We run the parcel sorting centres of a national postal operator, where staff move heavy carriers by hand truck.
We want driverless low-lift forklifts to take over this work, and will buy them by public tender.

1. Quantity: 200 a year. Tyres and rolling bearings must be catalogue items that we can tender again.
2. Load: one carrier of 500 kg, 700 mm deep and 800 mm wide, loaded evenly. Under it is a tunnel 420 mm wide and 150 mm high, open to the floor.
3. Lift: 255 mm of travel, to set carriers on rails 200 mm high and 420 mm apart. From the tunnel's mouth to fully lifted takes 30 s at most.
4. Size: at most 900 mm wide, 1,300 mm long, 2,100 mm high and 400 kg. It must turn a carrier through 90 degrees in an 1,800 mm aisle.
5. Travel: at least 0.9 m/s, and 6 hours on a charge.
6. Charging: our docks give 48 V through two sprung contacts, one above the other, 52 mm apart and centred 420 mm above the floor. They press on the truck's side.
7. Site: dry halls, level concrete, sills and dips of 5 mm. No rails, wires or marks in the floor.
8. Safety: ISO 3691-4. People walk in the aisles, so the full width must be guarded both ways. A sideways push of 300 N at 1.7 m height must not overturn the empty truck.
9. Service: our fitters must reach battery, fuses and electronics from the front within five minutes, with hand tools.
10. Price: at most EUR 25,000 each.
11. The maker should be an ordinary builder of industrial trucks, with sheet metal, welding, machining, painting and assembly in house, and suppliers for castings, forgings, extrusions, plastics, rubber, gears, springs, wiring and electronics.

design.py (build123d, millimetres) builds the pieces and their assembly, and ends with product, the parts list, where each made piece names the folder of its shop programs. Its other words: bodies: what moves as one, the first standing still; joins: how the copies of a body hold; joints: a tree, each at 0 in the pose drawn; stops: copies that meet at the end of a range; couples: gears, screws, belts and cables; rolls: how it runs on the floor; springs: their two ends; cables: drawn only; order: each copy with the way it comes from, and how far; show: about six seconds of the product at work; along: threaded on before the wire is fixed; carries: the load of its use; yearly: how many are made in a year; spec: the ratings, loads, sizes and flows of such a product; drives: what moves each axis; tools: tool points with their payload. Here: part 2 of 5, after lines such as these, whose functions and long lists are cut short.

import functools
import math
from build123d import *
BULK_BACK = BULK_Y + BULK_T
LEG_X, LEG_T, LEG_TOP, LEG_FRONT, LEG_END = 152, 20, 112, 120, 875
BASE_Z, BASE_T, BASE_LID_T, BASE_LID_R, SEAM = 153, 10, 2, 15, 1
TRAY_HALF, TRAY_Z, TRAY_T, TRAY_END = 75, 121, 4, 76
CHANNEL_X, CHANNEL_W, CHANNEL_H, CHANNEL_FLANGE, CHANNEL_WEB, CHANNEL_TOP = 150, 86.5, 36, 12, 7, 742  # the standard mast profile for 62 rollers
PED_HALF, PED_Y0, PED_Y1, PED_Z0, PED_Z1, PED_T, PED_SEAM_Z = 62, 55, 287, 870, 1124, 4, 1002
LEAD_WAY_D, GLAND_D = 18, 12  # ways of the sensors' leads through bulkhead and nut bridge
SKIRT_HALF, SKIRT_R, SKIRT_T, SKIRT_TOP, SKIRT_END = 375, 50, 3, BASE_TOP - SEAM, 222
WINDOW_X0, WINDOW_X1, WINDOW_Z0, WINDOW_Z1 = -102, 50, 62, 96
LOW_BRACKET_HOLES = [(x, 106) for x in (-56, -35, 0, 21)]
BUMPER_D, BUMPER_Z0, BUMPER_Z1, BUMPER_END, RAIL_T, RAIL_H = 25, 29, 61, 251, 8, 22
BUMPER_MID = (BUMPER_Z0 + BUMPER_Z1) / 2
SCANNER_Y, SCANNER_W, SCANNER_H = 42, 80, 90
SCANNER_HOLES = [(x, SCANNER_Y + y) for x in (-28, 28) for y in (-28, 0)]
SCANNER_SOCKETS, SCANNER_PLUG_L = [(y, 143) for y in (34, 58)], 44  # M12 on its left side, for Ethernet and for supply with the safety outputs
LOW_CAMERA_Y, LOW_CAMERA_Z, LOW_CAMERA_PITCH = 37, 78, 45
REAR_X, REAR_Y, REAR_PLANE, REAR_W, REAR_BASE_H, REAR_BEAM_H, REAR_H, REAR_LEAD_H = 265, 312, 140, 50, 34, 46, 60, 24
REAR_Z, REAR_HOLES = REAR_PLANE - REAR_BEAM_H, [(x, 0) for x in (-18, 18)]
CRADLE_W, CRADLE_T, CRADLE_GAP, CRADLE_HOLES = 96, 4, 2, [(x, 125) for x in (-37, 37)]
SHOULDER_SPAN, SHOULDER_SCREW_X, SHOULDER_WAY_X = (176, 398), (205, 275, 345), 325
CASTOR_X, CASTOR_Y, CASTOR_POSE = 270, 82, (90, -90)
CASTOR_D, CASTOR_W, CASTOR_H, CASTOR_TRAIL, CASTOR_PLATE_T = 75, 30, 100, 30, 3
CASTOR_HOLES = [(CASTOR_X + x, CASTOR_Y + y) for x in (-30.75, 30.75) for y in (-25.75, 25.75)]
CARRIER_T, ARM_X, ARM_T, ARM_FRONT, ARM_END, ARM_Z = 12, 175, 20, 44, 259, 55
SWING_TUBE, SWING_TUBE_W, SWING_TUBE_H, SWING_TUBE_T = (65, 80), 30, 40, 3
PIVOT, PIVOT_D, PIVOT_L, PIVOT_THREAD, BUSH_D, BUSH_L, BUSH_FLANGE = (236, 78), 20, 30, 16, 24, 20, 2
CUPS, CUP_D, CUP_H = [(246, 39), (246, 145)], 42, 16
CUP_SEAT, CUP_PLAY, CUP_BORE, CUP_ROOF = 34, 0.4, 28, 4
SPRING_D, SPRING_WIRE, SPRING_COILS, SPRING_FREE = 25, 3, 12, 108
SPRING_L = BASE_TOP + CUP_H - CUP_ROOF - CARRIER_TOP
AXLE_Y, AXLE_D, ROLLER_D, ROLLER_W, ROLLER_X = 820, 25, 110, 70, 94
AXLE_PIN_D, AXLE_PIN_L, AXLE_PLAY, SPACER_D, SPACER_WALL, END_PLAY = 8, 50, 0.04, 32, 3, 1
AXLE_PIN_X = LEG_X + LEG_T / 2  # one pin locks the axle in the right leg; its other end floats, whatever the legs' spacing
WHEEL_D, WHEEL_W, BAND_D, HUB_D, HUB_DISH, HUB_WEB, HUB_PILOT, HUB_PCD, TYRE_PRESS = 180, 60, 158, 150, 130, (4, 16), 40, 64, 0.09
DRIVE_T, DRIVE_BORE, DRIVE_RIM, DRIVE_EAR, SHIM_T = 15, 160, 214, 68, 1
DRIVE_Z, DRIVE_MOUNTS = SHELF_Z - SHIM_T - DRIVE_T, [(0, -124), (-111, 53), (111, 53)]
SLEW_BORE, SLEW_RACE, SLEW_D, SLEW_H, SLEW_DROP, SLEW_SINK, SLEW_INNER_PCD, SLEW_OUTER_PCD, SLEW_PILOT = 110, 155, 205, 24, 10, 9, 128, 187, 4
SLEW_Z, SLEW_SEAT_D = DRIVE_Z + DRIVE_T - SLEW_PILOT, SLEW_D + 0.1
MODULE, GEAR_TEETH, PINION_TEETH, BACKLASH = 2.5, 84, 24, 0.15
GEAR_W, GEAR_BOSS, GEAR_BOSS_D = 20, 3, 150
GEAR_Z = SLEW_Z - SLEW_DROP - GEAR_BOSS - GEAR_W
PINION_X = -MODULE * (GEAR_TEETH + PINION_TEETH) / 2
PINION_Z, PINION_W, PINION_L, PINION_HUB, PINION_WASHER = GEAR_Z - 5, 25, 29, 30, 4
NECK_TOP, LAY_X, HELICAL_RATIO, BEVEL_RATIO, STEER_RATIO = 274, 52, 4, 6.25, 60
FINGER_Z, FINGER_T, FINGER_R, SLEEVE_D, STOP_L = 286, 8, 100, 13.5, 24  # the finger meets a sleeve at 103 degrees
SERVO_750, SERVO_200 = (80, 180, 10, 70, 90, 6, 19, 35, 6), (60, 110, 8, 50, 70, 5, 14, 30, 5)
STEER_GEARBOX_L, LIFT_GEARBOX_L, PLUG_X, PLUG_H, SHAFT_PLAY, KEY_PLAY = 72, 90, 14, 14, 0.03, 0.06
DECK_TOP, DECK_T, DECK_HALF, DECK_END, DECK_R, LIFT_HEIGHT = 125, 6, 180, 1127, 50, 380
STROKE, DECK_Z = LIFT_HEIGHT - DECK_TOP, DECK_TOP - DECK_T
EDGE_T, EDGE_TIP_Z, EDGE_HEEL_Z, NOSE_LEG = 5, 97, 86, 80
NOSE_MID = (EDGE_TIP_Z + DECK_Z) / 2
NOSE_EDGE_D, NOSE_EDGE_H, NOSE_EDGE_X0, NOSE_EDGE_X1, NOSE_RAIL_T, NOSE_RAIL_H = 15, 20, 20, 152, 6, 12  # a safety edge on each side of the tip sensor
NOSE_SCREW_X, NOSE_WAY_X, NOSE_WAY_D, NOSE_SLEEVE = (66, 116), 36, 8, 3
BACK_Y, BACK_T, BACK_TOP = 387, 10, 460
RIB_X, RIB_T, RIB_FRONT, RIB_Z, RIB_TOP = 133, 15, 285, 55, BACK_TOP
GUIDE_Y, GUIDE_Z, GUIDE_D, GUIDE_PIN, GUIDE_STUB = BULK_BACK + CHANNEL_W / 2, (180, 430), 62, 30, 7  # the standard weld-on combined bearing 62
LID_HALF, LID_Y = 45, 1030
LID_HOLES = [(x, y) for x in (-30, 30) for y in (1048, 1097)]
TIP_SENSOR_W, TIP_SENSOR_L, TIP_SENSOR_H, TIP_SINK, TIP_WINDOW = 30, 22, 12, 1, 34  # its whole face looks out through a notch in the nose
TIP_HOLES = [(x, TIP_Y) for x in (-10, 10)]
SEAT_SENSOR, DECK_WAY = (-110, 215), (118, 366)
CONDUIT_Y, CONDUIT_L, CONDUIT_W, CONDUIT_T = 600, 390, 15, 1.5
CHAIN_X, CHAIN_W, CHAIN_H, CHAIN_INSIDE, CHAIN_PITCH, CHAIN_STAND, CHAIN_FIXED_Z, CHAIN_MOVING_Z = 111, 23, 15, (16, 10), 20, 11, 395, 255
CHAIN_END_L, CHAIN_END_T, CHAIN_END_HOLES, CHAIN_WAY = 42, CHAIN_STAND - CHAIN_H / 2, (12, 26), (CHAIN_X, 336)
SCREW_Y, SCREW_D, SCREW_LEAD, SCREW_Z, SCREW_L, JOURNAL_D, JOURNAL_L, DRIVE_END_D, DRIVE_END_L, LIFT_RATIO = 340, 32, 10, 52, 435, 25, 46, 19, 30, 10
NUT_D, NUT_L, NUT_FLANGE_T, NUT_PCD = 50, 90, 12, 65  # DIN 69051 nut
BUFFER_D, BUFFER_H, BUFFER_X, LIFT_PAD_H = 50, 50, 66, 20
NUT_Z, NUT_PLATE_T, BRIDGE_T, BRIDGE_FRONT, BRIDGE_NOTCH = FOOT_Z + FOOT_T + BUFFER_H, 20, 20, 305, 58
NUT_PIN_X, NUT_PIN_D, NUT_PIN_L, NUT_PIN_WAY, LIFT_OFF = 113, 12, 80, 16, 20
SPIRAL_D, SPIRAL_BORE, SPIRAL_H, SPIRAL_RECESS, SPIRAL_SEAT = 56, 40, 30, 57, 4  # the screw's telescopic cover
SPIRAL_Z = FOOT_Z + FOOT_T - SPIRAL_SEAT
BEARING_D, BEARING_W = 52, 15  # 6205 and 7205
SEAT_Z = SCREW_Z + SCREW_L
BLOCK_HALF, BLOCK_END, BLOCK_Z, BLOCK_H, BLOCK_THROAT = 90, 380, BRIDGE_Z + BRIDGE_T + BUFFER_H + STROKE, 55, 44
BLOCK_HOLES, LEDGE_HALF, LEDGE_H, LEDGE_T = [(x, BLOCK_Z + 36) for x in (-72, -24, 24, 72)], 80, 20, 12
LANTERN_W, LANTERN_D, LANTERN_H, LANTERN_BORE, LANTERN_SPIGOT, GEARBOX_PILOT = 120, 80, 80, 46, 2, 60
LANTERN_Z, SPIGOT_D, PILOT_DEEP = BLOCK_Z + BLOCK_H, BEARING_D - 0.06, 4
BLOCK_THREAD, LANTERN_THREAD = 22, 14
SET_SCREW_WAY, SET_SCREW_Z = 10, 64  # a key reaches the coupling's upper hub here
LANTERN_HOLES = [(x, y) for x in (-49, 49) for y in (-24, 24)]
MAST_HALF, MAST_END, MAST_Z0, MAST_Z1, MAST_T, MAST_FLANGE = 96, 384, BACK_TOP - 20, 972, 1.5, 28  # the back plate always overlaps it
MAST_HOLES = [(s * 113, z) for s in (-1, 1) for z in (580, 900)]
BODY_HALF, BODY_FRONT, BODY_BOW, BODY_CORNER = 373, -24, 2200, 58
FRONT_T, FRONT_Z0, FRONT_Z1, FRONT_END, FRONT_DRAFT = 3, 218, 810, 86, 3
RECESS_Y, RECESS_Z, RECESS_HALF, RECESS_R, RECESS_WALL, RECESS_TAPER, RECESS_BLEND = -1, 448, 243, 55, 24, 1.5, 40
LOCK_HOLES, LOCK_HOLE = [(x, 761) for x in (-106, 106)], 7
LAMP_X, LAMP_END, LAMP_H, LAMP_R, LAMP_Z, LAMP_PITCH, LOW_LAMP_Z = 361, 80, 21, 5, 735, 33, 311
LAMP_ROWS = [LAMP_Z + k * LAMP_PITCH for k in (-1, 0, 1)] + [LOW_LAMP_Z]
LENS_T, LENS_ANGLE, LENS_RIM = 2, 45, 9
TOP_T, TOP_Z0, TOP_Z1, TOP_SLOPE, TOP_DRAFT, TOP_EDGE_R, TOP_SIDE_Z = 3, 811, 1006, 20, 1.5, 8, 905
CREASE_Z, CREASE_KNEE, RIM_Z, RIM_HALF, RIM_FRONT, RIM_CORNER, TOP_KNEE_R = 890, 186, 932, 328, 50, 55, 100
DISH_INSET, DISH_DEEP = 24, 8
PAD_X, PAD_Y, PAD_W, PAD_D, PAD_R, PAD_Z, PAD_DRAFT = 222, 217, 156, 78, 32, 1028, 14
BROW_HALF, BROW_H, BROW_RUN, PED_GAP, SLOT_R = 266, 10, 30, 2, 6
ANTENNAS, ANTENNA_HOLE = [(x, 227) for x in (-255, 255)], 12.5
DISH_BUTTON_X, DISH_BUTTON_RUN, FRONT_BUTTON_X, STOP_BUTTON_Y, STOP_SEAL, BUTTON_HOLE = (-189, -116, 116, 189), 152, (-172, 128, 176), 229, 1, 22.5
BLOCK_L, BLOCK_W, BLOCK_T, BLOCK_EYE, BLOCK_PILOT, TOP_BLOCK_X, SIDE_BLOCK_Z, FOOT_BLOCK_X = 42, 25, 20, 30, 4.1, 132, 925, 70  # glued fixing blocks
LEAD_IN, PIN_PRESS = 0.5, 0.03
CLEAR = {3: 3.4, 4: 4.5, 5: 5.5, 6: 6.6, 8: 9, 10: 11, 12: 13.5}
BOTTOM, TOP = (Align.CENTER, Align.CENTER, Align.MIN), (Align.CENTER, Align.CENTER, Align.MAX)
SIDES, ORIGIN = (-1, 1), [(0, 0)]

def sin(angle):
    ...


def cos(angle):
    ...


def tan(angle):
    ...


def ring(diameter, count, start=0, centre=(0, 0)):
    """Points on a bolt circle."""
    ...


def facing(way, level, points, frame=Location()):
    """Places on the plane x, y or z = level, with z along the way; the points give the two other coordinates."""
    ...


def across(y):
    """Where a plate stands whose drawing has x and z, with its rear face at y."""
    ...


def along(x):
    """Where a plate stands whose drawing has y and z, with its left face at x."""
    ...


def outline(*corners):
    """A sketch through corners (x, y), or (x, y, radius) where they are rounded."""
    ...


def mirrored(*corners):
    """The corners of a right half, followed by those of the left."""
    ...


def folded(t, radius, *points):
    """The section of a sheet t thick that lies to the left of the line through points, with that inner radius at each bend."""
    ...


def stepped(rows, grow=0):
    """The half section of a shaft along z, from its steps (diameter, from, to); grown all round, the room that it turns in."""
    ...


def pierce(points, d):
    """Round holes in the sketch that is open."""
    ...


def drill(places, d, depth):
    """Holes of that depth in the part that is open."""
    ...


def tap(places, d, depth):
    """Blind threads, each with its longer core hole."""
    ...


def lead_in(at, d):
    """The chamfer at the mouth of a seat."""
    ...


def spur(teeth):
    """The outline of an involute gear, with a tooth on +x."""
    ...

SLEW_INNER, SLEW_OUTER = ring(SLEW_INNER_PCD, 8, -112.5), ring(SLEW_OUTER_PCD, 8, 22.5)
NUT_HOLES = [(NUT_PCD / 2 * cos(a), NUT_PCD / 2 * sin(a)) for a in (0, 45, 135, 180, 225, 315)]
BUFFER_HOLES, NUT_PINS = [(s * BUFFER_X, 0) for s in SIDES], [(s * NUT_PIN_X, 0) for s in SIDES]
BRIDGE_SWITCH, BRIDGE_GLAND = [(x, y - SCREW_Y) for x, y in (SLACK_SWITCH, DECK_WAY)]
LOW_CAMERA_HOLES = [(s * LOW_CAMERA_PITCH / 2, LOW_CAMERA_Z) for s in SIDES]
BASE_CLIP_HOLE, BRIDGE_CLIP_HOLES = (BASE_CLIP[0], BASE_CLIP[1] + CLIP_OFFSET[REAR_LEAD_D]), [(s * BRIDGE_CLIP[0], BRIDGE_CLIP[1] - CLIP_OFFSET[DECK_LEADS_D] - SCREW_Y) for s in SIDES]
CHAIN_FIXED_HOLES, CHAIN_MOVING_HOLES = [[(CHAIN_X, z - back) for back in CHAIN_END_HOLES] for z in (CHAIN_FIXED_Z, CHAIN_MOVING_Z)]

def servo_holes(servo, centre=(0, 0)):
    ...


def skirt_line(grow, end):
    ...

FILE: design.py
def make_bumper():
    with BuildPart() as bumper:
        extrude(Pos(0, 0, BUMPER_Z0) * folded(BUMPER_D, SKIRT_R, *skirt_line(BUMPER_D, BUMPER_END)), BUMPER_Z1 - BUMPER_Z0)
        for s in SIDES:  # grooves between the three ribs
            extrude(Pos(0, 0, BUMPER_MID + s * 5.5) * folded(4, SKIRT_R + BUMPER_D - 3, *skirt_line(BUMPER_D + 1, BUMPER_END + 1)), 1.5, both=True, mode=Mode.SUBTRACT)
        extrude(Pos(0, 0, BUMPER_MID) * folded(RAIL_T + 1, SKIRT_R - 1, *skirt_line(RAIL_T, SKIRT_END)), RAIL_H / 2, both=True, mode=Mode.SUBTRACT)
    return bumper.part


SCANNER_PORTS = facing("-x", -SCANNER_W / 2, [(y - SCANNER_Y, z - TRAY_Z) for y, z in SCANNER_SOCKETS])


def make_scanner():
    with BuildPart() as scanner:
        with BuildSketch():
            RectangleRounded(SCANNER_W, SCANNER_W, 12)
        extrude(amount=50)
        revolve(Plane.XZ * outline((0, 50), (30, 50), (37, SCANNER_H - 7), (39, SCANNER_H - 7), (39, SCANNER_H, 2), (0, SCANNER_H)))
        drill(facing("-z", 0, [(x, y - SCANNER_Y) for x, y in SCANNER_HOLES]), 5, 10)
        drill(SCANNER_PORTS, 12, 9)
    return scanner.part


def make_scanner_plug():
    with BuildPart() as body:
        revolve(stepped([(12, -8, 0), (15, 0, 14), (13, 14, SCANNER_PLUG_L - 8), (9, SCANNER_PLUG_L - 8, SCANNER_PLUG_L)]))
    return body.part


def make_low_bracket():
    t, step = SKIRT_T, LOW_CAMERA_Z + 15
    with BuildPart() as bracket:
        section = folded(t, t, (SKIRT_T, TRAY_Z - 7), (SKIRT_T, step), (LOW_CAMERA_Y, step), (LOW_CAMERA_Y, WINDOW_Z0 - 10))
        extrude(along(WINDOW_X0) * section, WINDOW_X1 - WINDOW_X0 + 20)
        drill(facing("-y", SKIRT_T, LOW_BRACKET_HOLES), 3, t)
        drill(facing("-y", LOW_CAMERA_Y, LOW_CAMERA_HOLES), CLEAR[3], t)
    return bracket.part


def make_low_camera():
    with BuildPart() as camera:
        with BuildSketch():
            SlotOverall(90, 25)
        extrude(amount=25)
        drill(facing("+z", 25, [(x, 0) for x in (-30, -12, 20, 33)]), 8, 1)  # lenses
        drill(facing("-z", 0, [(x, 0) for x, _ in LOW_CAMERA_HOLES]), 3, 7)
    return camera.part


def make_rear_scanner():
    with BuildPart() as scanner:
        with BuildSketch():
            RectangleRounded(REAR_W, REAR_W, 6)
        extrude(amount=REAR_BASE_H)
        revolve(Plane.XZ * outline((0, REAR_BASE_H), (REAR_W / 2 - 2, REAR_BASE_H), (REAR_W / 2 - 4, REAR_H, 3), (0, REAR_H)))
        drill(facing("-z", 0, REAR_HOLES), 4, 8)
    return scanner.part


def make_scanner_cradle():
    """Its floor carries a rear scanner, and its roof keeps knocks off it."""
    t, end, low, high = CRADLE_T, REAR_Y + REAR_W / 2, REAR_Z - CRADLE_T, REAR_Z + REAR_H + CRADLE_GAP + CRADLE_T
    with BuildPart() as cradle:
        extrude(Plane.YZ * folded(t, t, (end, high), (BULK_BACK, high), (BULK_BACK, low), (end, low)), CRADLE_W / 2, both=True)
        with BuildSketch(Plane.XY.offset(low)):
            add(outline(*mirrored((CRADLE_W / 2, BULK_BACK), (CRADLE_W / 2, end - REAR_W + 10, 10), (REAR_W / 2 + 2, end, 8))))
        extrude(amount=high - low, mode=Mode.INTERSECT)
        drill(facing("-y", BULK_BACK, CRADLE_HOLES), CLEAR[5], t)
        drill(facing("-y", BULK_BACK, [(0, REAR_Z + REAR_LEAD_H)]), LEAD_WAY_D + 6, t)
        drill(facing("-z", low, [(x, REAR_Y + y) for x, y in REAR_HOLES]), CLEAR[4], t)
    return cradle.part


# ======== Castors and load rollers
def make_swing_arm():
    with BuildPart() as plate:
        with BuildSketch():
            add(outline((ARM_FRONT, ARM_Z, 5), (ARM_END, ARM_Z, 20), (ARM_END, CASTOR_H, 20), (ARM_FRONT, CASTOR_H)))
            pierce([PIVOT], BUSH_D)
        extrude(amount=ARM_T)
    return plate.part


def make_swing_tube():
    with BuildPart() as beam:
        with BuildSketch():
            RectangleRounded(SWING_TUBE_W, SWING_TUBE_H, 2 * SWING_TUBE_T)
            RectangleRounded(SWING_TUBE_W - 2 * SWING_TUBE_T, SWING_TUBE_H - 2 * SWING_TUBE_T, SWING_TUBE_T, mode=Mode.SUBTRACT)
        extrude(amount=2 * ARM_X)
    return beam.part


def make_castor_carrier():
    (x, front), (_, rear), land = *CUPS, SPRING_D / 2 + 5
    with BuildPart() as plate:
        with BuildSketch():
            add(outline((ARM_X, ARM_FRONT), (x - land, front - land, 10), (x + land, front - land, 10), (CASTOR_X + 44, CASTOR_Y - 36, 10), (CASTOR_X + 44, CASTOR_Y + 36, 10),
                        (x + land, rear + land, 10), (ARM_X, rear + land)))
            pierce([*CASTOR_HOLES, (CASTOR_X, CASTOR_Y)], 8)
            pierce(CUPS, 10)
        extrude(amount=CARRIER_T)
    return plate.part


def make_spring_cup():
    with BuildPart() as cup:
        revolve(stepped([(CUP_D, 0, CUP_H), (CUP_SEAT - CUP_PLAY, -BASE_T, 0)]))
        rims = cup.edges().filter_by(GeomType.CIRCLE).sort_by(Axis.Z)
        chamfer([rims[0], rims[-1]], 1)
        drill(facing("-z", -BASE_T, ORIGIN), CUP_BORE, BASE_T + CUP_H - CUP_ROOF)
    return cup.part


def make_pivot_bush():
    with BuildPart() as bush:
        revolve(stepped([(BUSH_D, BUSH_FLANGE - BUSH_L, 0), (BUSH_D + 2 * BUSH_FLANGE, 0, BUSH_FLANGE)]))
        Hole(PIVOT_D / 2)
        rims = bush.edges().filter_by(GeomType.CIRCLE).group_by(Axis.Z)
        chamfer(rims[0] + rims[-1], 0.4)
    return bush.part


def make_pivot_pin():
    with BuildPart() as pin:
        revolve(stepped([(PIVOT_THREAD, -22, 0), (PIVOT_D - 0.05, 0, PIVOT_L), (30, PIVOT_L, PIVOT_L + 14)]))
        with BuildSketch(Plane.XY.offset(PIVOT_L + 14)):
            RegularPolygon(5, 6, major_radius=False)
        extrude(amount=-8, mode=Mode.SUBTRACT)
    return pin.part


@functools.cache
def tube(outside, bore, length):
    with BuildPart() as sleeve:
        Cylinder(outside / 2, length, align=BOTTOM)
        Hole(bore / 2)
    return sleeve.part


def make_castor_spring():
    return tube(SPRING_D, SPRING_D - 2 * SPRING_WIRE, SPRING_L)


CASTOR_KINGPIN = [(44, -CASTOR_PLATE_T - 4, -CASTOR_PLATE_T), (10, -15, -CASTOR_PLATE_T), (16, -17, -15)]
CASTOR_AXLE = Location((-CASTOR_TRAIL, 0, CASTOR_D / 2 - CASTOR_H), (90, 0, 0))


def make_castor_plate():
    with BuildPart() as plate:
        with BuildSketch():
            RectangleRounded(77, 67, 6)
            pierce([(x - CASTOR_X, y - CASTOR_Y) for x, y in CASTOR_HOLES], 8.4)
        extrude(amount=-CASTOR_PLATE_T)
        revolve(stepped(CASTOR_KINGPIN))
    return plate.part


def make_castor_fork():
    crown, half, axle = -11, CASTOR_W / 2 + 5, CASTOR_D / 2 - CASTOR_H
    with BuildPart() as fork:
        extrude(Plane.YZ * folded(3, 3, (half, -CASTOR_H), (half, crown), (-half, crown), (-half, -CASTOR_H)), CASTOR_D, both=True)
        extrude(Plane.XZ * outline((-27, crown + 1), (-CASTOR_TRAIL - 14, axle - 12, 10), (-CASTOR_TRAIL + 8, axle - 12, 10), (25, crown - 9), (25, crown + 1)), CASTOR_D, both=True, mode=Mode.INTERSECT)
        revolve(stepped([(50, crown - 1, -CASTOR_PLATE_T - 2), (22, -14.9, crown)]))
        revolve(stepped(CASTOR_KINGPIN, 0.1), mode=Mode.SUBTRACT)
        with Locations(CASTOR_AXLE):
            Cylinder(4, 2 * half + 4)
    return fork.part


def make_castor_wheel():
    with BuildPart() as wheel:
        with Locations(CASTOR_AXLE):
            Cylinder(CASTOR_D / 2, CASTOR_W)
            fillet(wheel.edges().filter_by(GeomType.CIRCLE), 4)
            Cylinder(10, CASTOR_W + 3.6)
            Cylinder(4.05, 2 * CASTOR_W, mode=Mode.SUBTRACT)
    return wheel.part


ROLLER_BEARINGS = [(32, -ROLLER_W / 2 - 1, ROLLER_W / 2 + 1), *[(BEARING_D - 8, z - BEARING_W / 2, z + BEARING_W / 2) for z in (BEARING_W / 2 - ROLLER_W / 2, ROLLER_W / 2 - BEARING_W / 2)]]
OUTER_SPACER_L, MIDDLE_SPACER_L = LEG_X - ROLLER_X - ROLLER_W / 2 - 1 - END_PLAY, 2 * ROLLER_X - ROLLER_W - 2


def make_load_roller():
    with BuildPart() as hub:
        Cylinder(ROLLER_D / 2 - 12, ROLLER_W)
        revolve(stepped(ROLLER_BEARINGS, 0.05), mode=Mode.SUBTRACT)
    return hub.part


def make_load_roller_tyre():
    with BuildPart() as tyre:
        Cylinder(ROLLER_D / 2, ROLLER_W)
        fillet(tyre.edges().filter_by(GeomType.CIRCLE), 3)
        Hole(ROLLER_D / 2 - 12)
    return tyre.part


def make_load_roller_bearings():
    with BuildPart() as bearings:
        revolve(stepped(ROLLER_BEARINGS))
        Hole(AXLE_D / 2)
    return bearings.part


def make_load_axle():
    with BuildPart() as axle:
        Cylinder((AXLE_D - AXLE_PLAY) / 2, 2 * (LEG_X + LEG_T))
        chamfer(axle.edges().filter_by(GeomType.CIRCLE), 1)
        drill(facing("+x", AXLE_D / 2, [(0, AXLE_PIN_X)]), AXLE_PIN_D, AXLE_D)
    return axle.part


def make_outer_spacer():
    return tube(SPACER_D, SPACER_D - 2 * SPACER_WALL, OUTER_SPACER_L)


def make_middle_spacer():
    return tube(SPACER_D, SPACER_D - 2 * SPACER_WALL, MIDDLE_SPACER_L)


# ======== Motors and gearboxes, as sold; their teeth and windings are left plain
def key_on(shaft, width, z0, z1, grow=0, mode=Mode.ADD):
    """A parallel key on the +x side of a shaft along z, or its keyway."""
    with Locations((shaft / 2 - 1, 0, z0)):
        Box(1 + 0.4 * width + 5 * grow, width + grow, z1 - z0, align=(Align.MIN, Align.CENTER, Align.MIN), mode=mode)


def socket_for(servo, face):
    """The keyed bore for the shaft of a servo whose flange lies at that height."""
    *_, shaft, reach, key = servo
    drill([Pos(0, 0, face)], shaft, reach + 0.5)
    key_on(shaft, key, face - reach, face, KEY_PLAY, Mode.SUBTRACT)


def rotor_steps(servo):
    """Shaft, magnet core, brake disc and encoder disc."""
    a, length, _, _, _, _, shaft, reach, _ = servo
    return [(shaft, -reach, 0), (shaft + 1, 0, length - 8), (0.55 * a, 22, 0.6 * length), (0.7 * a, 0.72 * length, 0.72 * length + 4), (0.45 * a, length - 14, length - 12)]


@functools.cache
def servo_case(servo):
    a, length, flange, pilot, _, screw, *_ = servo
    with BuildPart() as case:
        with BuildSketch():
            Rectangle(a, a)
            Circle(0.665 * a, mode=Mode.INTERSECT)
            pierce(servo_holes(servo), CLEAR[screw])
        extrude(amount=flange)
        with BuildSketch(Plane.XY.offset(flange)):
            Rectangle(a, a)
            with PolarLocations(servo[4] / 2 + 5, 4, 45):  # room for the flange's screws and their driver
                SlotOverall(2.2 * screw + 10, 2.2 * screw, mode=Mode.SUBTRACT)
            Circle(0.6 * a, mode=Mode.INTERSECT)
        extrude(amount=0.84 * length - flange)
        revolve(stepped([(pilot - 0.04, -3, 0), (0.9 * a, 0.84 * length, length)]))
        for x, radius in ((-PLUG_X, 0.15 * a), (PLUG_X, 9)):  # keyed plugs: power with brake, encoder
            with Locations((x, 0, length)):
                Cylinder(radius, PLUG_H, align=BOTTOM)
        revolve(stepped(rotor_steps(servo), 0.05), mode=Mode.SUBTRACT)
    return case.part


@functools.cache
def servo_rotor(servo):
    *_, shaft, reach, key = servo
    with BuildPart() as rotor:
        revolve(stepped(rotor_steps(servo)))
        key_on(shaft, key, 2 - reach, -7)
    return rotor.part


def sun_steps(servo, length):
    return [(0.14 * servo[0], 0.32 * length, 0.5 * length), (servo[6] + 12, 0.5 * length, length - 4)]


def carrier_steps(servo, length, shaft, reach, shoulder):
    return [(shaft - SHAFT_PLAY, -reach, -shoulder), (shaft + 6, -shoulder, 0.28 * length), (0.7 * servo[0], 0.28 * length, 0.46 * length)]


def planetary_housing(servo, length, pilot, *output):
    a, _, _, motor_pilot, _, screw, *_ = servo
    with BuildPart() as housing:
        with BuildSketch():
            Rectangle(a, a)
            Circle(0.665 * a, mode=Mode.INTERSECT)
            pierce(servo_holes(servo), CLEAR[screw])
        extrude(amount=length)
        Cylinder(pilot / 2 - 0.02, 3, align=TOP)
        drill([Pos(0, 0, length)], motor_pilot, 4)
        revolve(stepped(sun_steps(servo, length), 0.05), mode=Mode.SUBTRACT)
        revolve(stepped(carrier_steps(servo, length, *output), 0.05), mode=Mode.SUBTRACT)
    return housing.part


def planetary_sun(servo, length):
    with BuildPart() as sun:
        revolve(stepped(sun_steps(servo, length)))
        socket_for(servo, length)
    return sun.part


def planetary_carrier(servo, length, shaft, reach, shoulder, thread=0):
    with BuildPart() as carrier:
        revolve(stepped(carrier_steps(servo, length, shaft, reach, shoulder)))
        revolve(stepped(sun_steps(servo, length), 0.1), mode=Mode.SUBTRACT)
        key_on(shaft, servo[8], 2 - reach, -shoulder - 3, -SHAFT_PLAY)
        if thread:
            drill(facing("-z", -reach, [(0, 0)]), thread, 14)
    return carrier.part


STEER_OUTPUT = (16, SLEW_Z - PINION_Z - 1, SLEW_Z - PINION_Z - PINION_L)  # shaft, its length, its shoulder
COUPLING_Z = SEAT_Z + JOURNAL_L
COUPLING_L = 62
LIFT_OUTPUT = (DRIVE_END_D, 32, LANTERN_Z + LANTERN_H - COUPLING_Z - COUPLING_L)
WHEEL_INPUT = [(20.8, 189, 206), (31, 206, NECK_TOP - 4)]
WHEEL_LAYSHAFT = [(18, 128, 146), (20, 146, 204), (82.6, 190, 200)]
WHEEL_OUTPUT = [(HUB_PILOT - 0.04, HUB_WEB[0] + 2, HUB_WEB[1]), (84, HUB_WEB[1], 32), (45, 32, 78), (112, 38, 41.6)]


def make_wheel_gearbox():
    with BuildPart() as housing:
        with BuildSketch(Plane.XY.offset(186)):
            Circle(GEAR_BOSS_D / 2)
            with Locations((LAY_X, 0)):
                Circle(48)
        extrude(amount=GEAR_Z - 186)
        revolve(stepped([(SLEW_BORE - 0.06, GEAR_Z, NECK_TOP)]))
        with BuildSketch(Plane.YZ.offset(33)):
            with Locations((0, WHEEL_D / 2)):
                Circle(62)
            add(outline(*mirrored((60, WHEEL_D / 2), (36, 188))))
        extrude(amount=50)
        drill([Pos(0, 0, NECK_TOP)], SERVO_750[3], 4)
        drill(facing("+z", NECK_TOP, servo_holes(SERVO_750)), 6, 14)
        drill(facing("+z", GEAR_Z, SLEW_INNER), 8, 16)
        revolve(stepped(WHEEL_INPUT, 0.05), mode=Mode.SUBTRACT)
        revolve(Pos(LAY_X, 0) * stepped(WHEEL_LAYSHAFT, 0.05), Axis((LAY_X, 0, 0), (0, 0, 1)), mode=Mode.SUBTRACT)
        revolve(Location((0, 0, WHEEL_D / 2), (0, 90, 0)) * stepped(WHEEL_OUTPUT, 0.05), Axis((0, 0, WHEEL_D / 2), (1, 0, 0)), mode=Mode.SUBTRACT)
    return housing.part


def make_wheel_gearbox_input():
    with BuildPart() as shaft:
        revolve(stepped(WHEEL_INPUT))
        socket_for(SERVO_750, NECK_TOP)
    return shaft.part


def make_wheel_gearbox_layshaft():
    with BuildPart() as shaft:
        revolve(stepped(WHEEL_LAYSHAFT))
    return shaft.part


def make_wheel_gearbox_output():
    with BuildPart() as shaft:
        revolve(stepped(WHEEL_OUTPUT))
        drill(facing("-z", HUB_WEB[1], ring(HUB_PCD, 6)), 8, 16)
    return shaft.part


# ======== Steered drive
def make_drive_plate():
    (_, front), _, (x, rear), land = *DRIVE_MOUNTS, 15
    with BuildPart() as plate:
        with BuildSketch():
            add(outline(*mirrored((20, front - land, 12), (x + land, -50, 20), (x + land, rear + land, 12))))
            Circle(DRIVE_RIM / 2)
            with Locations((PINION_X, 0)):
                RectangleRounded(DRIVE_EAR, DRIVE_EAR, 8)
            pierce(ORIGIN, DRIVE_BORE)
            pierce([(PINION_X, 0)], SERVO_200[3])
            pierce(DRIVE_MOUNTS, 10)
            pierce(SLEW_OUTER, 8)
            pierce(servo_holes(SERVO_200, (PINION_X, 0)), 5)
        extrude(amount=DRIVE_T)
        drill([Pos(0, 0, DRIVE_T)], SLEW_SEAT_D, SLEW_PILOT)  # seat of the slewing bearing
        lead_in(Pos(0, 0, DRIVE_T), SLEW_SEAT_D)
        with Locations((PINION_X, 0, DRIVE_T)):  # seat of the steering gearbox, in the same plane
            Box(1.5 * DRIVE_EAR, DRIVE_EAR + 2, SLEW_PILOT, align=TOP, mode=Mode.SUBTRACT)
    return plate.part


def make_wheel_hub():
    with BuildPart() as hub:
        Cylinder((HUB_D + TYRE_PRESS) / 2, WHEEL_W)  # knurled for the tyre's band
        chamfer(hub.edges().filter_by(GeomType.CIRCLE), 1)
        revolve(stepped([(HUB_DISH, -WHEEL_W, HUB_WEB[0]), (HUB_PILOT, *HUB_WEB), (HUB_DISH, HUB_WEB[1], WHEEL_W)]), mode=Mode.SUBTRACT)
        lead_in(Pos(0, 0, HUB_WEB[1]), HUB_PILOT)
        drill(facing("+z", HUB_WEB[1], ring(HUB_PCD, 6)), CLEAR[8], WHEEL_W)
    return hub.part


def make_drive_tyre():
    with BuildPart() as tyre:
        Cylinder(WHEEL_D / 2, WHEEL_W)
        fillet(tyre.edges().filter_by(GeomType.CIRCLE), 5)
        Hole(BAND_D / 2)
    return tyre.part


def make_steering_gear():
    with BuildPart() as gear:
        extrude(spur(GEAR_TEETH), GEAR_W, dir=(0, 0, 1))
        revolve(stepped([(GEAR_BOSS_D, GEAR_W, GEAR_W + GEAR_BOSS)]))
        Hole(SLEW_BORE / 2)
        drill(facing("+z", GEAR_W + GEAR_BOSS, SLEW_INNER), CLEAR[8], GEAR_W + GEAR_BOSS)
    return gear.part


def make_steering_pinion():
    with BuildPart() as pinion:
        extrude(spur(PINION_TEETH), PINION_W, dir=(0, 0, 1))
        revolve(stepped([(PINION_HUB, PINION_W, PINION_L)]))
        Hole(STEER_OUTPUT[0] / 2)
        lead_in(Pos(0, 0, PINION_L), STEER_OUTPUT[0])
        key_on(STEER_OUTPUT[0], SERVO_200[8], 0, PINION_L, KEY_PLAY, Mode.SUBTRACT)
    return pinion.part


SLEW_INNER_STEPS = [(SLEW_RACE, -SLEW_DROP, SLEW_H), (SLEW_RACE + 10, 7, SLEW_H - 7)]  # the row of balls is drawn as a ridge


def make_slewing_inner_ring():
    with BuildPart() as inner:
        revolve(stepped(SLEW_INNER_STEPS))
        Hole(SLEW_BORE / 2)
        with Locations(*facing("+z", SLEW_H, SLEW_INNER)):
            CounterBoreHole(CLEAR[8] / 2, 7, SLEW_SINK)
    return inner.part


def make_slewing_outer_ring():
    with BuildPart() as outer:
        Cylinder(SLEW_D / 2, SLEW_H, align=BOTTOM)
        revolve(stepped(SLEW_INNER_STEPS, 0.05), mode=Mode.SUBTRACT)
        with Locations(*facing("+z", SLEW_H, SLEW_OUTER)):
            CounterBoreHole(CLEAR[8] / 2, 7, SLEW_SINK)
    return outer.part


def make_stop_finger():
    x, y = SLEW_INNER[1]
    with BuildPart() as plate:
        with BuildSketch():
            add(outline(*mirrored((8, -FINGER_R, 3), (8, y - 12, 4), (x + 12, y - 12, 10), (x + 12, y + 12, 10))))
            pierce(SLEW_INNER[:2], CLEAR[8])
        extrude(amount=FINGER_T)
    return plate.part


# ======== Carriage
def make_fork_rib():
    with BuildPart() as plate:
        with BuildSketch():
            add(outline((RIB_FRONT, RIB_Z, 15), (600, RIB_Z), (LEG_END, 80), (DECK_END - 20, EDGE_TIP_Z + 4), (DECK_END - 20, DECK_Z), (BACK_Y, DECK_Z), (BACK_Y, RIB_TOP), (RIB_FRONT, RIB_TOP, 3)))
            pierce([(GUIDE_Y, z) for z in GUIDE_Z], GUIDE_PIN)
        extrude(amount=RIB_T)
    return plate.part


def make_deck():
    gap = 1
    with BuildPart() as plate:
        extrude(outline(*mirrored((DECK_HALF, BACK_Y + BACK_T), (DECK_HALF, DECK_END, DECK_R), (LID_HALF + gap, DECK_END), (LID_HALF + gap, LID_Y - gap, 9))), DECK_T)
    return plate.part


def make_deck_edge():
    with BuildPart() as plate:
        extrude(outline((BACK_Y, EDGE_HEEL_Z), (LEG_END, EDGE_HEEL_Z), (DECK_END - NOSE_LEG, EDGE_TIP_Z), (DECK_END - NOSE_LEG, DECK_Z), (BACK_Y, DECK_Z)), EDGE_T)
    return plate.part


def make_deck_nose():
    outside = lambda places: facing("+y", 0, [(s * x, NOSE_MID - EDGE_TIP_Z) for s in SIDES for x in places])
    with BuildPart() as nose:
        section = folded(EDGE_T, DECK_R - EDGE_T, (DECK_HALF, -NOSE_LEG), (DECK_HALF, 0), (-DECK_HALF, 0), (-DECK_HALF, -NOSE_LEG))
        extrude(section, DECK_Z - EDGE_TIP_Z)
        extrude(Plane.XZ * outline(*mirrored((TIP_WINDOW / 2, -1), (TIP_WINDOW / 2, DECK_Z - DECK_T - EDGE_TIP_Z + 0.5, 1))), EDGE_T, both=True, mode=Mode.SUBTRACT)
        drill(outside([NOSE_WAY_X]), NOSE_WAY_D, EDGE_T)
        drill(outside(NOSE_SCREW_X), CLEAR[4], EDGE_T)
    return nose.part


NOSE_RAIL_HOLES, SHOULDER_RAIL_HOLES = [facing("-z", 0, [(x, 0) for x in places]) for places in (NOSE_SCREW_X, SHOULDER_SCREW_X)]


def make_nose_edge_rail(x0=NOSE_EDGE_X0, x1=NOSE_EDGE_X1, holes=NOSE_SCREW_X, way=NOSE_WAY_X):
    """The shoulders' rails have the same section."""
    with BuildPart() as rail:
        with BuildSketch():
            with Locations((x0 + 2, 0)):
                Rectangle(x1 - x0 - 4, NOSE_RAIL_H, align=(Align.MIN, Align.CENTER))
            pierce([(x, 0) for x in holes], 4)
            pierce([(way, 0)], NOSE_WAY_D)
        extrude(amount=NOSE_RAIL_T)
    return rail.part


def make_nose_edge(x0=NOSE_EDGE_X0, x1=NOSE_EDGE_X1, way=NOSE_WAY_X):
    with BuildPart() as edge:
        extrude(along(x0) * outline(*mirrored((NOSE_EDGE_H / 2, 0), (NOSE_EDGE_H / 2, NOSE_EDGE_D, 7))), x1 - x0)
        with Locations((x0 + 2, 0)):
            Box(x1 - x0 - 4, NOSE_RAIL_H, NOSE_RAIL_T, align=(Align.MIN, Align.CENTER, Align.MIN), mode=Mode.SUBTRACT)
        with Locations((way, 0, NOSE_RAIL_T)):  # the moulded sleeve of its leads reaches through the nose or the shoulder plate
            Cylinder(NOSE_WAY_D / 2 - 0.2, NOSE_RAIL_T + EDGE_T + NOSE_SLEEVE, align=TOP)
    return edge.part


def make_back_plate():
    with BuildPart() as plate:
        with BuildSketch():
            add(outline(*mirrored((DECK_HALF, DECK_Z), (DECK_HALF, BACK_TOP, 30))))
            pierce([SEAT_SENSOR], 12)
            pierce(CHAIN_MOVING_HOLES, 4)
        extrude(amount=BACK_T)
    return plate.part


def make_nut_bridge():
    front, half = BRIDGE_FRONT - SCREW_Y, BRIDGE_NOTCH / 2
    with BuildPart() as plate:
        with BuildSketch():
            add(outline(*mirrored((half, 0), (half, front, 3), (RIB_X, front), (RIB_X, BACK_Y - SCREW_Y))))
            pierce(ORIGIN, BRIDGE_NOTCH)
            pierce(BUFFER_HOLES, 10)
            pierce(NUT_PINS, NUT_PIN_WAY)
            pierce([BRIDGE_SWITCH, BRIDGE_GLAND], GLAND_D)
            pierce(BRIDGE_CLIP_HOLES, 5)
        extrude(amount=BRIDGE_T)
    return plate.part


def make_chain_bracket():
    """The chain's last pivot lies over the origin; the leads are tied to the comb at its tail."""
    cheek = (CHAIN_W - CHAIN_INSIDE[0]) / 2
    with BuildPart() as bracket:
        with BuildSketch():
            Rectangle(CHAIN_W, CHAIN_END_L, align=(Align.CENTER, Align.MAX))
            pierce([(0, -back) for back in CHAIN_END_HOLES], CLEAR[4])
        extrude(amount=CHAIN_END_T)
        for x in (-CHAIN_W / 2, CHAIN_W / 2 - cheek):
            extrude(along(x) * outline((-CHAIN_PITCH, 0), (CHAIN_H / 2, 0), (CHAIN_H / 2, CHAIN_STAND + CHAIN_H / 2, 7), (-CHAIN_PITCH, CHAIN_STAND + CHAIN_H / 2, 7)), cheek)
        with Locations(*[(x, -CHAIN_END_L, CHAIN_END_T) for x in (-6, 0, 6)]):
            Box(4, 8, 6, align=(Align.CENTER, Align.MIN, Align.MIN))
    return bracket.part


def make_conduit():
    with BuildPart() as conduit:
        with BuildSketch():
            RectangleRounded(CONDUIT_W, CONDUIT_W, 2 * CONDUIT_T)
            RectangleRounded(CONDUIT_W - 2 * CONDUIT_T, CONDUIT_W - 2 * CONDUIT_T, CONDUIT_T, mode=Mode.SUBTRACT)
        extrude(amount=CONDUIT_L)
    return conduit.part


def make_conduit_bush():
    with BuildPart() as bush:
        with BuildSketch():
            RectangleRounded(CONDUIT_W, CONDUIT_W, 2 * CONDUIT_T)
        extrude(amount=2)
        with BuildSketch():
            RectangleRounded(CONDUIT_W - 2 * CONDUIT_T, CONDUIT_W - 2 * CONDUIT_T, CONDUIT_T)  # its ribs are left undrawn
        extrude(amount=-10)
        Hole(4)
    return bush.part

def make_tip_shelf():
    with BuildPart() as plate:
        with BuildSketch():
            add(outline(*mirrored((LID_HALF + 20, LID_Y - 20, 10), (LID_HALF + 20, DECK_END - EDGE_T, 5))))
            pierce(LID_HOLES, CLEAR[4])
            pierce(TIP_HOLES, 3)
        extrude(amount=DECK_T)
    return plate.part


def make_tip_lid():
    with BuildPart() as plate:
        with BuildSketch():
            add(outline(*mirrored((LID_HALF, LID_Y, 8), (LID_HALF, DECK_END, 1))))
            pierce(LID_HOLES, 4)
        extrude(amount=DECK_T)
    return plate.part


def make_tip_sensor():
    with BuildPart() as sensor:
        with BuildSketch():
            RectangleRounded(TIP_SENSOR_W, TIP_SENSOR_L, 2)
            pierce([(x, 0) for x, _ in TIP_HOLES], CLEAR[3])
        extrude(amount=-TIP_SENSOR_H)
    return sensor.part


GUIDE_REACH = CHANNEL_X + CHANNEL_H - CHANNEL_WEB - RIB_X - RIB_T
GUIDE_STEPS, GUIDE_COVER = [(GUIDE_PIN - 0.04, -GUIDE_STUB, 0), (46, 0, 8), (38, 8, 25), (28, 25, 28)], (46, 25, 28)
THRUST_ROLLER_D, THRUST_ROLLER_W = 20, 12


def make_guide_roller_pin():
    with BuildPart() as pin:
        revolve(stepped(GUIDE_STEPS))
        with Locations(Location((0, 0, GUIDE_REACH - 0.15 - THRUST_ROLLER_D / 2), (90, 0, 0))):  # the side thrust roller, its axis square to the lift, is drawn fast in the pin
            Cylinder(THRUST_ROLLER_D / 2, THRUST_ROLLER_W)
    return pin.part


def make_guide_roller():
    with BuildPart() as roller:
        revolve(stepped([(GUIDE_D, 8, 28)]))
        chamfer(roller.edges().filter_by(GeomType.CIRCLE), 1)
        revolve(stepped([*GUIDE_STEPS, GUIDE_COVER], 0.05), mode=Mode.SUBTRACT)
    return roller.part


def make_guide_roller_cover():
    """It keeps the roller on the pin; its two small screws are left undrawn"""
    with BuildPart() as cover:
        revolve(stepped([GUIDE_COVER]))
        revolve(stepped(GUIDE_STEPS), mode=Mode.SUBTRACT)
    return cover.part


# ======== Lift drive
def make_ball_screw():
    end = SCREW_L + JOURNAL_L
    with BuildPart() as screw:
        revolve(stepped([(SCREW_D, 0, SCREW_L), (JOURNAL_D, SCREW_L, end), (DRIVE_END_D, end, end + DRIVE_END_L)]))
        key_on(DRIVE_END_D, 6, end + 3, end + DRIVE_END_L - 2)
    return screw.part


def make_ball_nut():
    with BuildPart() as nut:
        with BuildSketch():
            Circle(40)
            Rectangle(80, 62, mode=Mode.INTERSECT)
            pierce(NUT_HOLES, CLEAR[8])
        extrude(amount=-NUT_FLANGE_T)
        Cylinder(NUT_D / 2 - 0.02, NUT_L - NUT_FLANGE_T, align=BOTTOM)
        chamfer(nut.edges().sort_by(Axis.Z)[-1], 0.8)
        Hole(SCREW_D / 2 + 0.1)
    return nut.part


def make_nut_plate():
    """The left ear is the slack switch's target; the deck's cable passes behind the right one."""
    front, end, rear = BRIDGE_FRONT - SCREW_Y, NUT_PIN_X + 14, BRIDGE_SWITCH[1] + 12
    with BuildPart() as plate:
        with BuildSketch():
            add(outline((-end, rear, 8), (-end, -14, 10), (-90, front, 20), (90, front, 20), (end, -14, 10), (end, 14, 10), (BUFFER_X, rear - 8, 20), (NUT_D / 2, rear, 20)))
            pierce(ORIGIN, NUT_D)
            pierce(NUT_HOLES, 8)
            pierce(BUFFER_HOLES, 10)
            pierce(NUT_PINS, NUT_PIN_D - PIN_PRESS)
        extrude(amount=NUT_PLATE_T)
        lead_in(Rot(180, 0, 0), NUT_D)
    return plate.part


SPIRAL_L = NUT_Z - NUT_FLANGE_T - SPIRAL_Z


def make_screw_cover():
    with BuildPart() as spiral:
        revolve(stepped([(SPIRAL_D, 0, SPIRAL_H), (SPIRAL_BORE + 6, SPIRAL_H, SPIRAL_L)]))  # its coils are drawn as two steps
        Hole(SPIRAL_BORE / 2)
    return spiral.part


def make_bearing_block():
    seat = SEAT_Z - BLOCK_Z
    with BuildPart() as block:
        extrude(outline(*mirrored((BLOCK_HALF, BULK_BACK - SCREW_Y), (BLOCK_HALF, BLOCK_END - SCREW_Y))), BLOCK_H)
        revolve(stepped([(BLOCK_THROAT, 0, seat), (BEARING_D, seat, BLOCK_H)]), mode=Mode.SUBTRACT)
        lead_in(Pos(0, 0, BLOCK_H), BEARING_D)
        tap(facing("+z", BLOCK_H, LANTERN_HOLES), 6, LANTERN_THREAD)
        tap(facing("-y", BULK_BACK - SCREW_Y, [(x, z - BLOCK_Z) for x, z in BLOCK_HOLES]), 12, BLOCK_THREAD)
    return block.part


def make_lantern():
    with BuildPart() as lantern:
        Box(LANTERN_W, LANTERN_D, LANTERN_H, align=BOTTOM)
        Cylinder(SPIGOT_D / 2, LANTERN_SPIGOT, align=TOP)  # keeps the outer rings down
        revolve(stepped([(LANTERN_BORE, -LANTERN_SPIGOT, LANTERN_H), (GEARBOX_PILOT, LANTERN_H - PILOT_DEEP, LANTERN_H)]), mode=Mode.SUBTRACT)
        lead_in(Pos(0, 0, LANTERN_H), GEARBOX_PILOT)
        drill(facing("+z", LANTERN_H, LANTERN_HOLES), CLEAR[6], LANTERN_H)
        tap(facing("+z", LANTERN_H, servo_holes(SERVO_750)), 6, LANTERN_THREAD)
        drill(facing("+y", LANTERN_D / 2, [(0, SET_SCREW_Z)]), SET_SCREW_WAY, LANTERN_D / 2)
    return lantern.part


def make_lock_nut():
    with BuildPart() as nut:
        revolve(stepped([(32, 0, 1.5), (38, 1.5, 8)]))
        Hole(JOURNAL_D / 2)
        with PolarLocations(19, 4):
            Box(4, 5, 20, mode=Mode.SUBTRACT)
    return nut.part


def make_coupling():
    with BuildPart() as coupling:
        revolve(stepped([(40, 0, 25), (38, 25, COUPLING_L - 25), (40, COUPLING_L - 25, COUPLING_L)]))
        Hole(DRIVE_END_D / 2)
        key_on(DRIVE_END_D, 6, 0, COUPLING_L, KEY_PLAY, Mode.SUBTRACT)
    return coupling.part


def buffer(d, height, thread, reach):
    with BuildPart() as block:
        revolve(stepped([(thread, -reach, 0), (d, 0, height)]))
        fillet(block.edges().sort_by(Axis.Z)[-1], 3)
    return block.part


def make_barrel_sensor():
    with BuildPart() as switch:
        revolve(stepped([(12, -32, 0), (9, -38, -32)]))
    return switch.part


def make_mast_guard():
    t, low, foot = MAST_T, MAST_Z1 - 2 * MAST_T, MAST_HALF + MAST_FLANGE
    with BuildPart() as guard:
        section = folded(t, t, (foot, BULK_BACK + t), (MAST_HALF, BULK_BACK + t), (MAST_HALF, MAST_END), (-MAST_HALF, MAST_END), (-MAST_HALF, BULK_BACK + t), (-foot, BULK_BACK + t))
        extrude(Pos(0, 0, MAST_Z0) * section, low - MAST_Z0)
        extrude(Plane.YZ * folded(t, t, (MAST_END, low - 30), (MAST_END, MAST_Z1), (BULK_BACK + 2, MAST_Z1)), MAST_HALF - 2 * t, both=True)
        drill(facing("+y", BULK_BACK + t, MAST_HOLES), CLEAR[5], t)
    return guard.part


# ======== Covers
def bow(half, front, corner):
    """The angle at which the bowed front runs into a corner, and that corner's centre."""
    angle = math.degrees(math.asin((half - corner) / (BODY_BOW - corner)))
    return angle, half - corner, front + BODY_BOW - (BODY_BOW - corner) * cos(angle)


def plan(half, front, corner, back, inset=0, flare=0):
    """The body's plan: a bowed front, two round corners, and sides that open by the flare."""
    angle, x, y = bow(half, front, corner)
    on = lambda s, a: (s * (x + (corner - inset) * sin(a)), y - (corner - inset) * cos(a))
    end = lambda s: (on(s, 90 - flare)[0] + s * (back - on(s, 90 - flare)[1]) * tan(flare), back)
    with BuildSketch() as sketch:
        with BuildLine():
            ThreePointArc(on(-1, angle), (0, front + inset), on(1, angle))
            ThreePointArc(on(1, angle), on(1, 45), on(1, 90 - flare))
            Polyline(on(1, 90 - flare), end(1), end(-1), on(-1, 90 - flare))
            ThreePointArc(on(-1, 90 - flare), on(-1, 45), on(-1, angle))
        make_face()
    return sketch.sketch


FRONT_HALF = BODY_HALF - 1.5  # at the corner; the draft brings the edge out to the full width
CORNER_X, CORNER_Y = bow(FRONT_HALF, BODY_FRONT, BODY_CORNER)[1:]


def recess(grow):
    top = FRONT_Z1 + 150
    width = lambda z: RECESS_HALF + grow + (z - FRONT_Z1) * tan(RECESS_TAPER)
    return outline(*mirrored((width(RECESS_Z - grow), RECESS_Z - grow, RECESS_R + grow), (width(top), top)))


@functools.cache
def front_body(inset, past=0):
    """The front cover as a solid; with inset, the room inside it."""
    grow, deep = inset * tan(RECESS_WALL / 2), 30
    with BuildPart() as body:
        extrude(Pos(0, 0, FRONT_Z0 - past) * plan(FRONT_HALF, BODY_FRONT, BODY_CORNER, FRONT_END + past, inset, FRONT_DRAFT), FRONT_Z1 - FRONT_Z0 + 2 * past)
        with BuildPart(mode=Mode.SUBTRACT) as scoop:
            loft([across(RECESS_Y + inset) * recess(grow), across(RECESS_Y + inset - deep) * recess(grow + deep / tan(RECESS_WALL))], ruled=True)
            fillet(scoop.edges().group_by(Axis.Y)[-1].sort_by(Axis.Z)[:-1], RECESS_BLEND + inset)
    return body.part


def make_front_cover():
    with BuildPart() as cover:
        add(front_body(0))
        add(front_body(FRONT_T, 10), mode=Mode.SUBTRACT)
        with BuildSketch(Plane.XZ.offset(-LAMP_END)):
            with Locations(*[(s * (LAMP_X + 20), z) for s in SIDES for z in LAMP_ROWS]):
                RectangleRounded(40, LAMP_H, LAMP_R)
        extrude(amount=LAMP_END, mode=Mode.SUBTRACT)
        drill(facing("-y", RECESS_Y - 1, LOCK_HOLES), LOCK_HOLE, FRONT_T + 2)
    return cover.part


def lens(height):
    """Smoked window behind a corner: z along the corner's axis, its flat leg on the +x side."""
    r = BODY_CORNER - FRONT_T - 0.05
    knee = -r * tan(LENS_ANGLE / 2)
    with BuildPart() as window:
        extrude(folded(LENS_T, r - LENS_T, (r - (0.5 - knee) * sin(LENS_ANGLE), knee - (0.5 - knee) * cos(LENS_ANGLE)), (r, knee), (r, FRONT_END - CORNER_Y)), height / 2, both=True)
    return window.part


def make_upper_lens():
    return lens(2 * LAMP_PITCH + LAMP_H + 2 * LENS_RIM)


def make_lower_lens():
    return lens(LAMP_H + 2 * LENS_RIM)


def make_lamp():
    with BuildPart() as lamp:
        with BuildSketch():
            RectangleRounded(LAMP_H + 8, 20, 3)
        extrude(amount=8)
    return lamp.part


def corner_frame(side, z):
    """On a front corner's axis, with x along the normal of the cover's side."""
    return Pos(side * CORNER_X, CORNER_Y, z) * Rot(0, 90 - side * 90, 0) * Rot(0, 0, -FRONT_DRAFT)


def sloped(z, slope=TOP_SLOPE):
    return Plane((0, 0, z), (1, 0, 0), (0, -sin(slope), cos(slope)))


def hoop(half, front, corner, z, slope, knee, back):
    """Ten edges round the top cover, which rise by the slope as far as the knee and run level behind it."""
    plane, blend = sloped(z, slope), 10
    angle, x, y = bow(half, front / cos(slope), corner)
    on = lambda s, a: plane.from_local_coords((s * (x + corner * sin(a)), y - corner * cos(a)))
    level = lambda s, run: Vector(s * half, run, z + knee * tan(slope))
    low, high = (lambda s: level(s, knee) - plane.y_dir * blend), (lambda s: level(s, knee + blend))
    bend = lambda p, way, q: Edge.make_tangent_arc(p, way, q) if slope else Edge.make_line(p, q)
    return [Edge.make_three_point_arc(on(-1, angle), plane.from_local_coords((0, front / cos(slope))), on(1, angle)), Edge.make_three_point_arc(on(1, angle), on(1, 45), on(1, 90)),
            Edge.make_line(on(1, 90), low(1)), bend(low(1), plane.y_dir, high(1)), Edge.make_line(high(1), level(1, back)), Edge.make_line(level(1, back), level(-1, back)),
            Edge.make_line(level(-1, back), high(-1)), bend(high(-1), (0, -1, 0), low(-1)), Edge.make_line(low(-1), on(-1, 90)), Edge.make_three_point_arc(on(-1, 90), on(-1, 45), on(-1, angle))]


RIM_KNEE = (TOP_Z1 - RIM_Z) / tan(TOP_SLOPE)


def chamfer_hoop(share, drop=0, z=None, back=BULK_BACK + 60):
    """A hoop on the chamfer, from share 0 at its crease to 1 at its rim; with z, the same plan laid level at that height."""
    crease, rim = (BODY_HALF - 3, BODY_FRONT + 2, BODY_CORNER - 3, CREASE_Z, CREASE_KNEE), (RIM_HALF, RIM_FRONT, RIM_CORNER, RIM_Z, RIM_KNEE)
    half, front, corner, height, knee = (a + share * (b - a) for a, b in zip(crease, rim))
    return hoop(half, front, corner, height - drop, TOP_SLOPE, knee, back) if z is None else hoop(half, front, corner, z, 0, knee, back)


def chamfer_seat(edge, axis, value, share=0.5):
    """A place on the chamfer over that edge of its hoops, where x or y has the value; z points out of the cover."""
    low, high = chamfer_hoop(-0.3)[edge], chamfer_hoop(1.2)[edge]
    face, v = Face.make_surface_from_curves(low, high), (share + 0.3) / 1.5
    first, last = (tuple(face.position_at(u, v))[axis] for u in (0, 1))
    u = (value - first) / (last - first)
    normal = face.normal_at(u, v)
    return Location(Plane(face.position_at(u, v), x_dir=low % u - normal * normal.dot(low % u), z_dir=normal * math.copysign(1, normal.Z)))


FRONT_BUTTONS = [chamfer_seat(0, 0, x) for x in FRONT_BUTTON_X]
STOP_BUTTONS = [chamfer_seat(edge, 1, STOP_BUTTON_Y, 0.45) for edge in (6, 4)]
DISH_BUTTONS = [Location(sloped(RIM_Z).offset(-DISH_DEEP)) * Pos(x, DISH_BUTTON_RUN) for x in DISH_BUTTON_X]
ANTENNA_SEATS = facing("+z", PAD_Z, ANTENNAS)


def creases(solid):
    """The edges of a solid at which its faces meet at an angle."""
    normals = {}
    for face in solid.faces():
        for edge in face.edges():
            normals.setdefault(edge, []).append(face.normal_at(edge @ 0.5))
    return [edge for edge, pair in normals.items() if pair[0].dot(pair[-1]) < 0.99]


@functools.cache
def top_body(inset, past=0):
    """The top cover as a solid; with inset, the room inside it."""
    back, drop, high = BULK_BACK + past, 1.42 * inset, 300
    hoops = [chamfer_hoop(-0.3, z=TOP_Z0 - 60), chamfer_hoop(-0.3, drop), chamfer_hoop(1.2, drop), chamfer_hoop(1.2, z=TOP_Z0 + high)]
    sides = [Face.make_surface_from_curves(a, b) for low, up in zip(hoops, hoops[1:]) for a, b in zip(low, up)]
    band = lambda z: Pos(0, 0, z) * plan(BODY_HALF, BODY_FRONT, BODY_CORNER, back, inset + (z - TOP_Z0) * tan(TOP_DRAFT))
    dish = lambda deep: sloped(RIM_Z).offset(-inset - deep) * plan(RIM_HALF, RIM_FRONT / cos(TOP_SLOPE), RIM_CORNER + 15, 400, DISH_INSET + 2 * deep - inset / 4)
    knee, top = RIM_KNEE + inset * tan(TOP_SLOPE / 2), TOP_Z1 - inset
    with BuildPart() as body:
        loft([band(TOP_Z0 - past), band(TOP_Z0 + high - 10)], ruled=True)
        add(Solid(Shell([*sides, Face(Wire(hoops[0])), Face(Wire(hoops[-1]))])).fix(), mode=Mode.INTERSECT)
        extrude(Plane.YZ * outline((-50, top - (knee + 50) * tan(TOP_SLOPE)), (knee, top, TOP_KNEE_R - inset), (400, top), (400, 1200), (-50, 1200)), 500, both=True, mode=Mode.SUBTRACT)
        fillet([e for e in creases(body.part) if e.center().Z > TOP_Z0 + 50 and e.center().Y < back - 1], TOP_EDGE_R - inset)
        with BuildPart(mode=Mode.SUBTRACT) as hollow:
            loft([dish(DISH_DEEP), dish(-DISH_DEEP)], ruled=True)
            fillet(hollow.faces().sort_by(Axis((0, 0, 0), sloped(0).z_dir))[0].edges().sort_by(Axis.Y)[:-1], 10 + inset)
        for s in SIDES:
            with BuildPart() as pad:
                with BuildSketch(Plane((s * PAD_X, PAD_Y, PAD_Z - inset))):
                    less = inset * tan(45 - PAD_DRAFT / 2)
                    RectangleRounded(PAD_W - 2 * less, PAD_D - 2 * less, PAD_R - less)
                extrude(amount=inset - 56, taper=-PAD_DRAFT)
                fillet(pad.edges().group_by(Axis.Z)[-1], TOP_EDGE_R - inset)
    return body.part


def make_top_cover():
    slot = PED_HALF + PED_GAP
    with BuildPart() as cover:
        add(top_body(0))
        add(top_body(TOP_T, 10), mode=Mode.SUBTRACT)
        extrude(Pos(0, 0, RIM_Z) * outline(*mirrored((slot, PED_Y0 - PED_GAP, SLOT_R), (slot, BULK_BACK + 10))), 100, mode=Mode.SUBTRACT)
        extrude(Plane.YZ * outline((FRONT_END, TOP_Z0 - 1), (BULK_BACK + 1, TOP_Z0 - 1), (BULK_BACK + 1, TOP_SIDE_Z), (FRONT_END, TOP_SIDE_Z)), BODY_HALF + 1, both=True, mode=Mode.SUBTRACT)
        extrude(across(10) * outline(*mirrored((BROW_HALF, TOP_Z0), (BROW_HALF - BROW_RUN, TOP_Z0 + BROW_H))), 40, mode=Mode.SUBTRACT)
        drill([seat * Pos(0, 0, 2) for seat in FRONT_BUTTONS + STOP_BUTTONS + DISH_BUTTONS], BUTTON_HOLE, TOP_T + 4)
        drill(ANTENNA_SEATS, ANTENNA_HOLE, TOP_T + 1)
    return cover.part


def make_cover_block():
    with BuildPart() as block:
        Box(BLOCK_W, BLOCK_T, BLOCK_L, align=BOTTOM)
        drill(facing("+y", BLOCK_T / 2, [(0, BLOCK_EYE)]), BLOCK_PILOT, BLOCK_T)
    return block.part
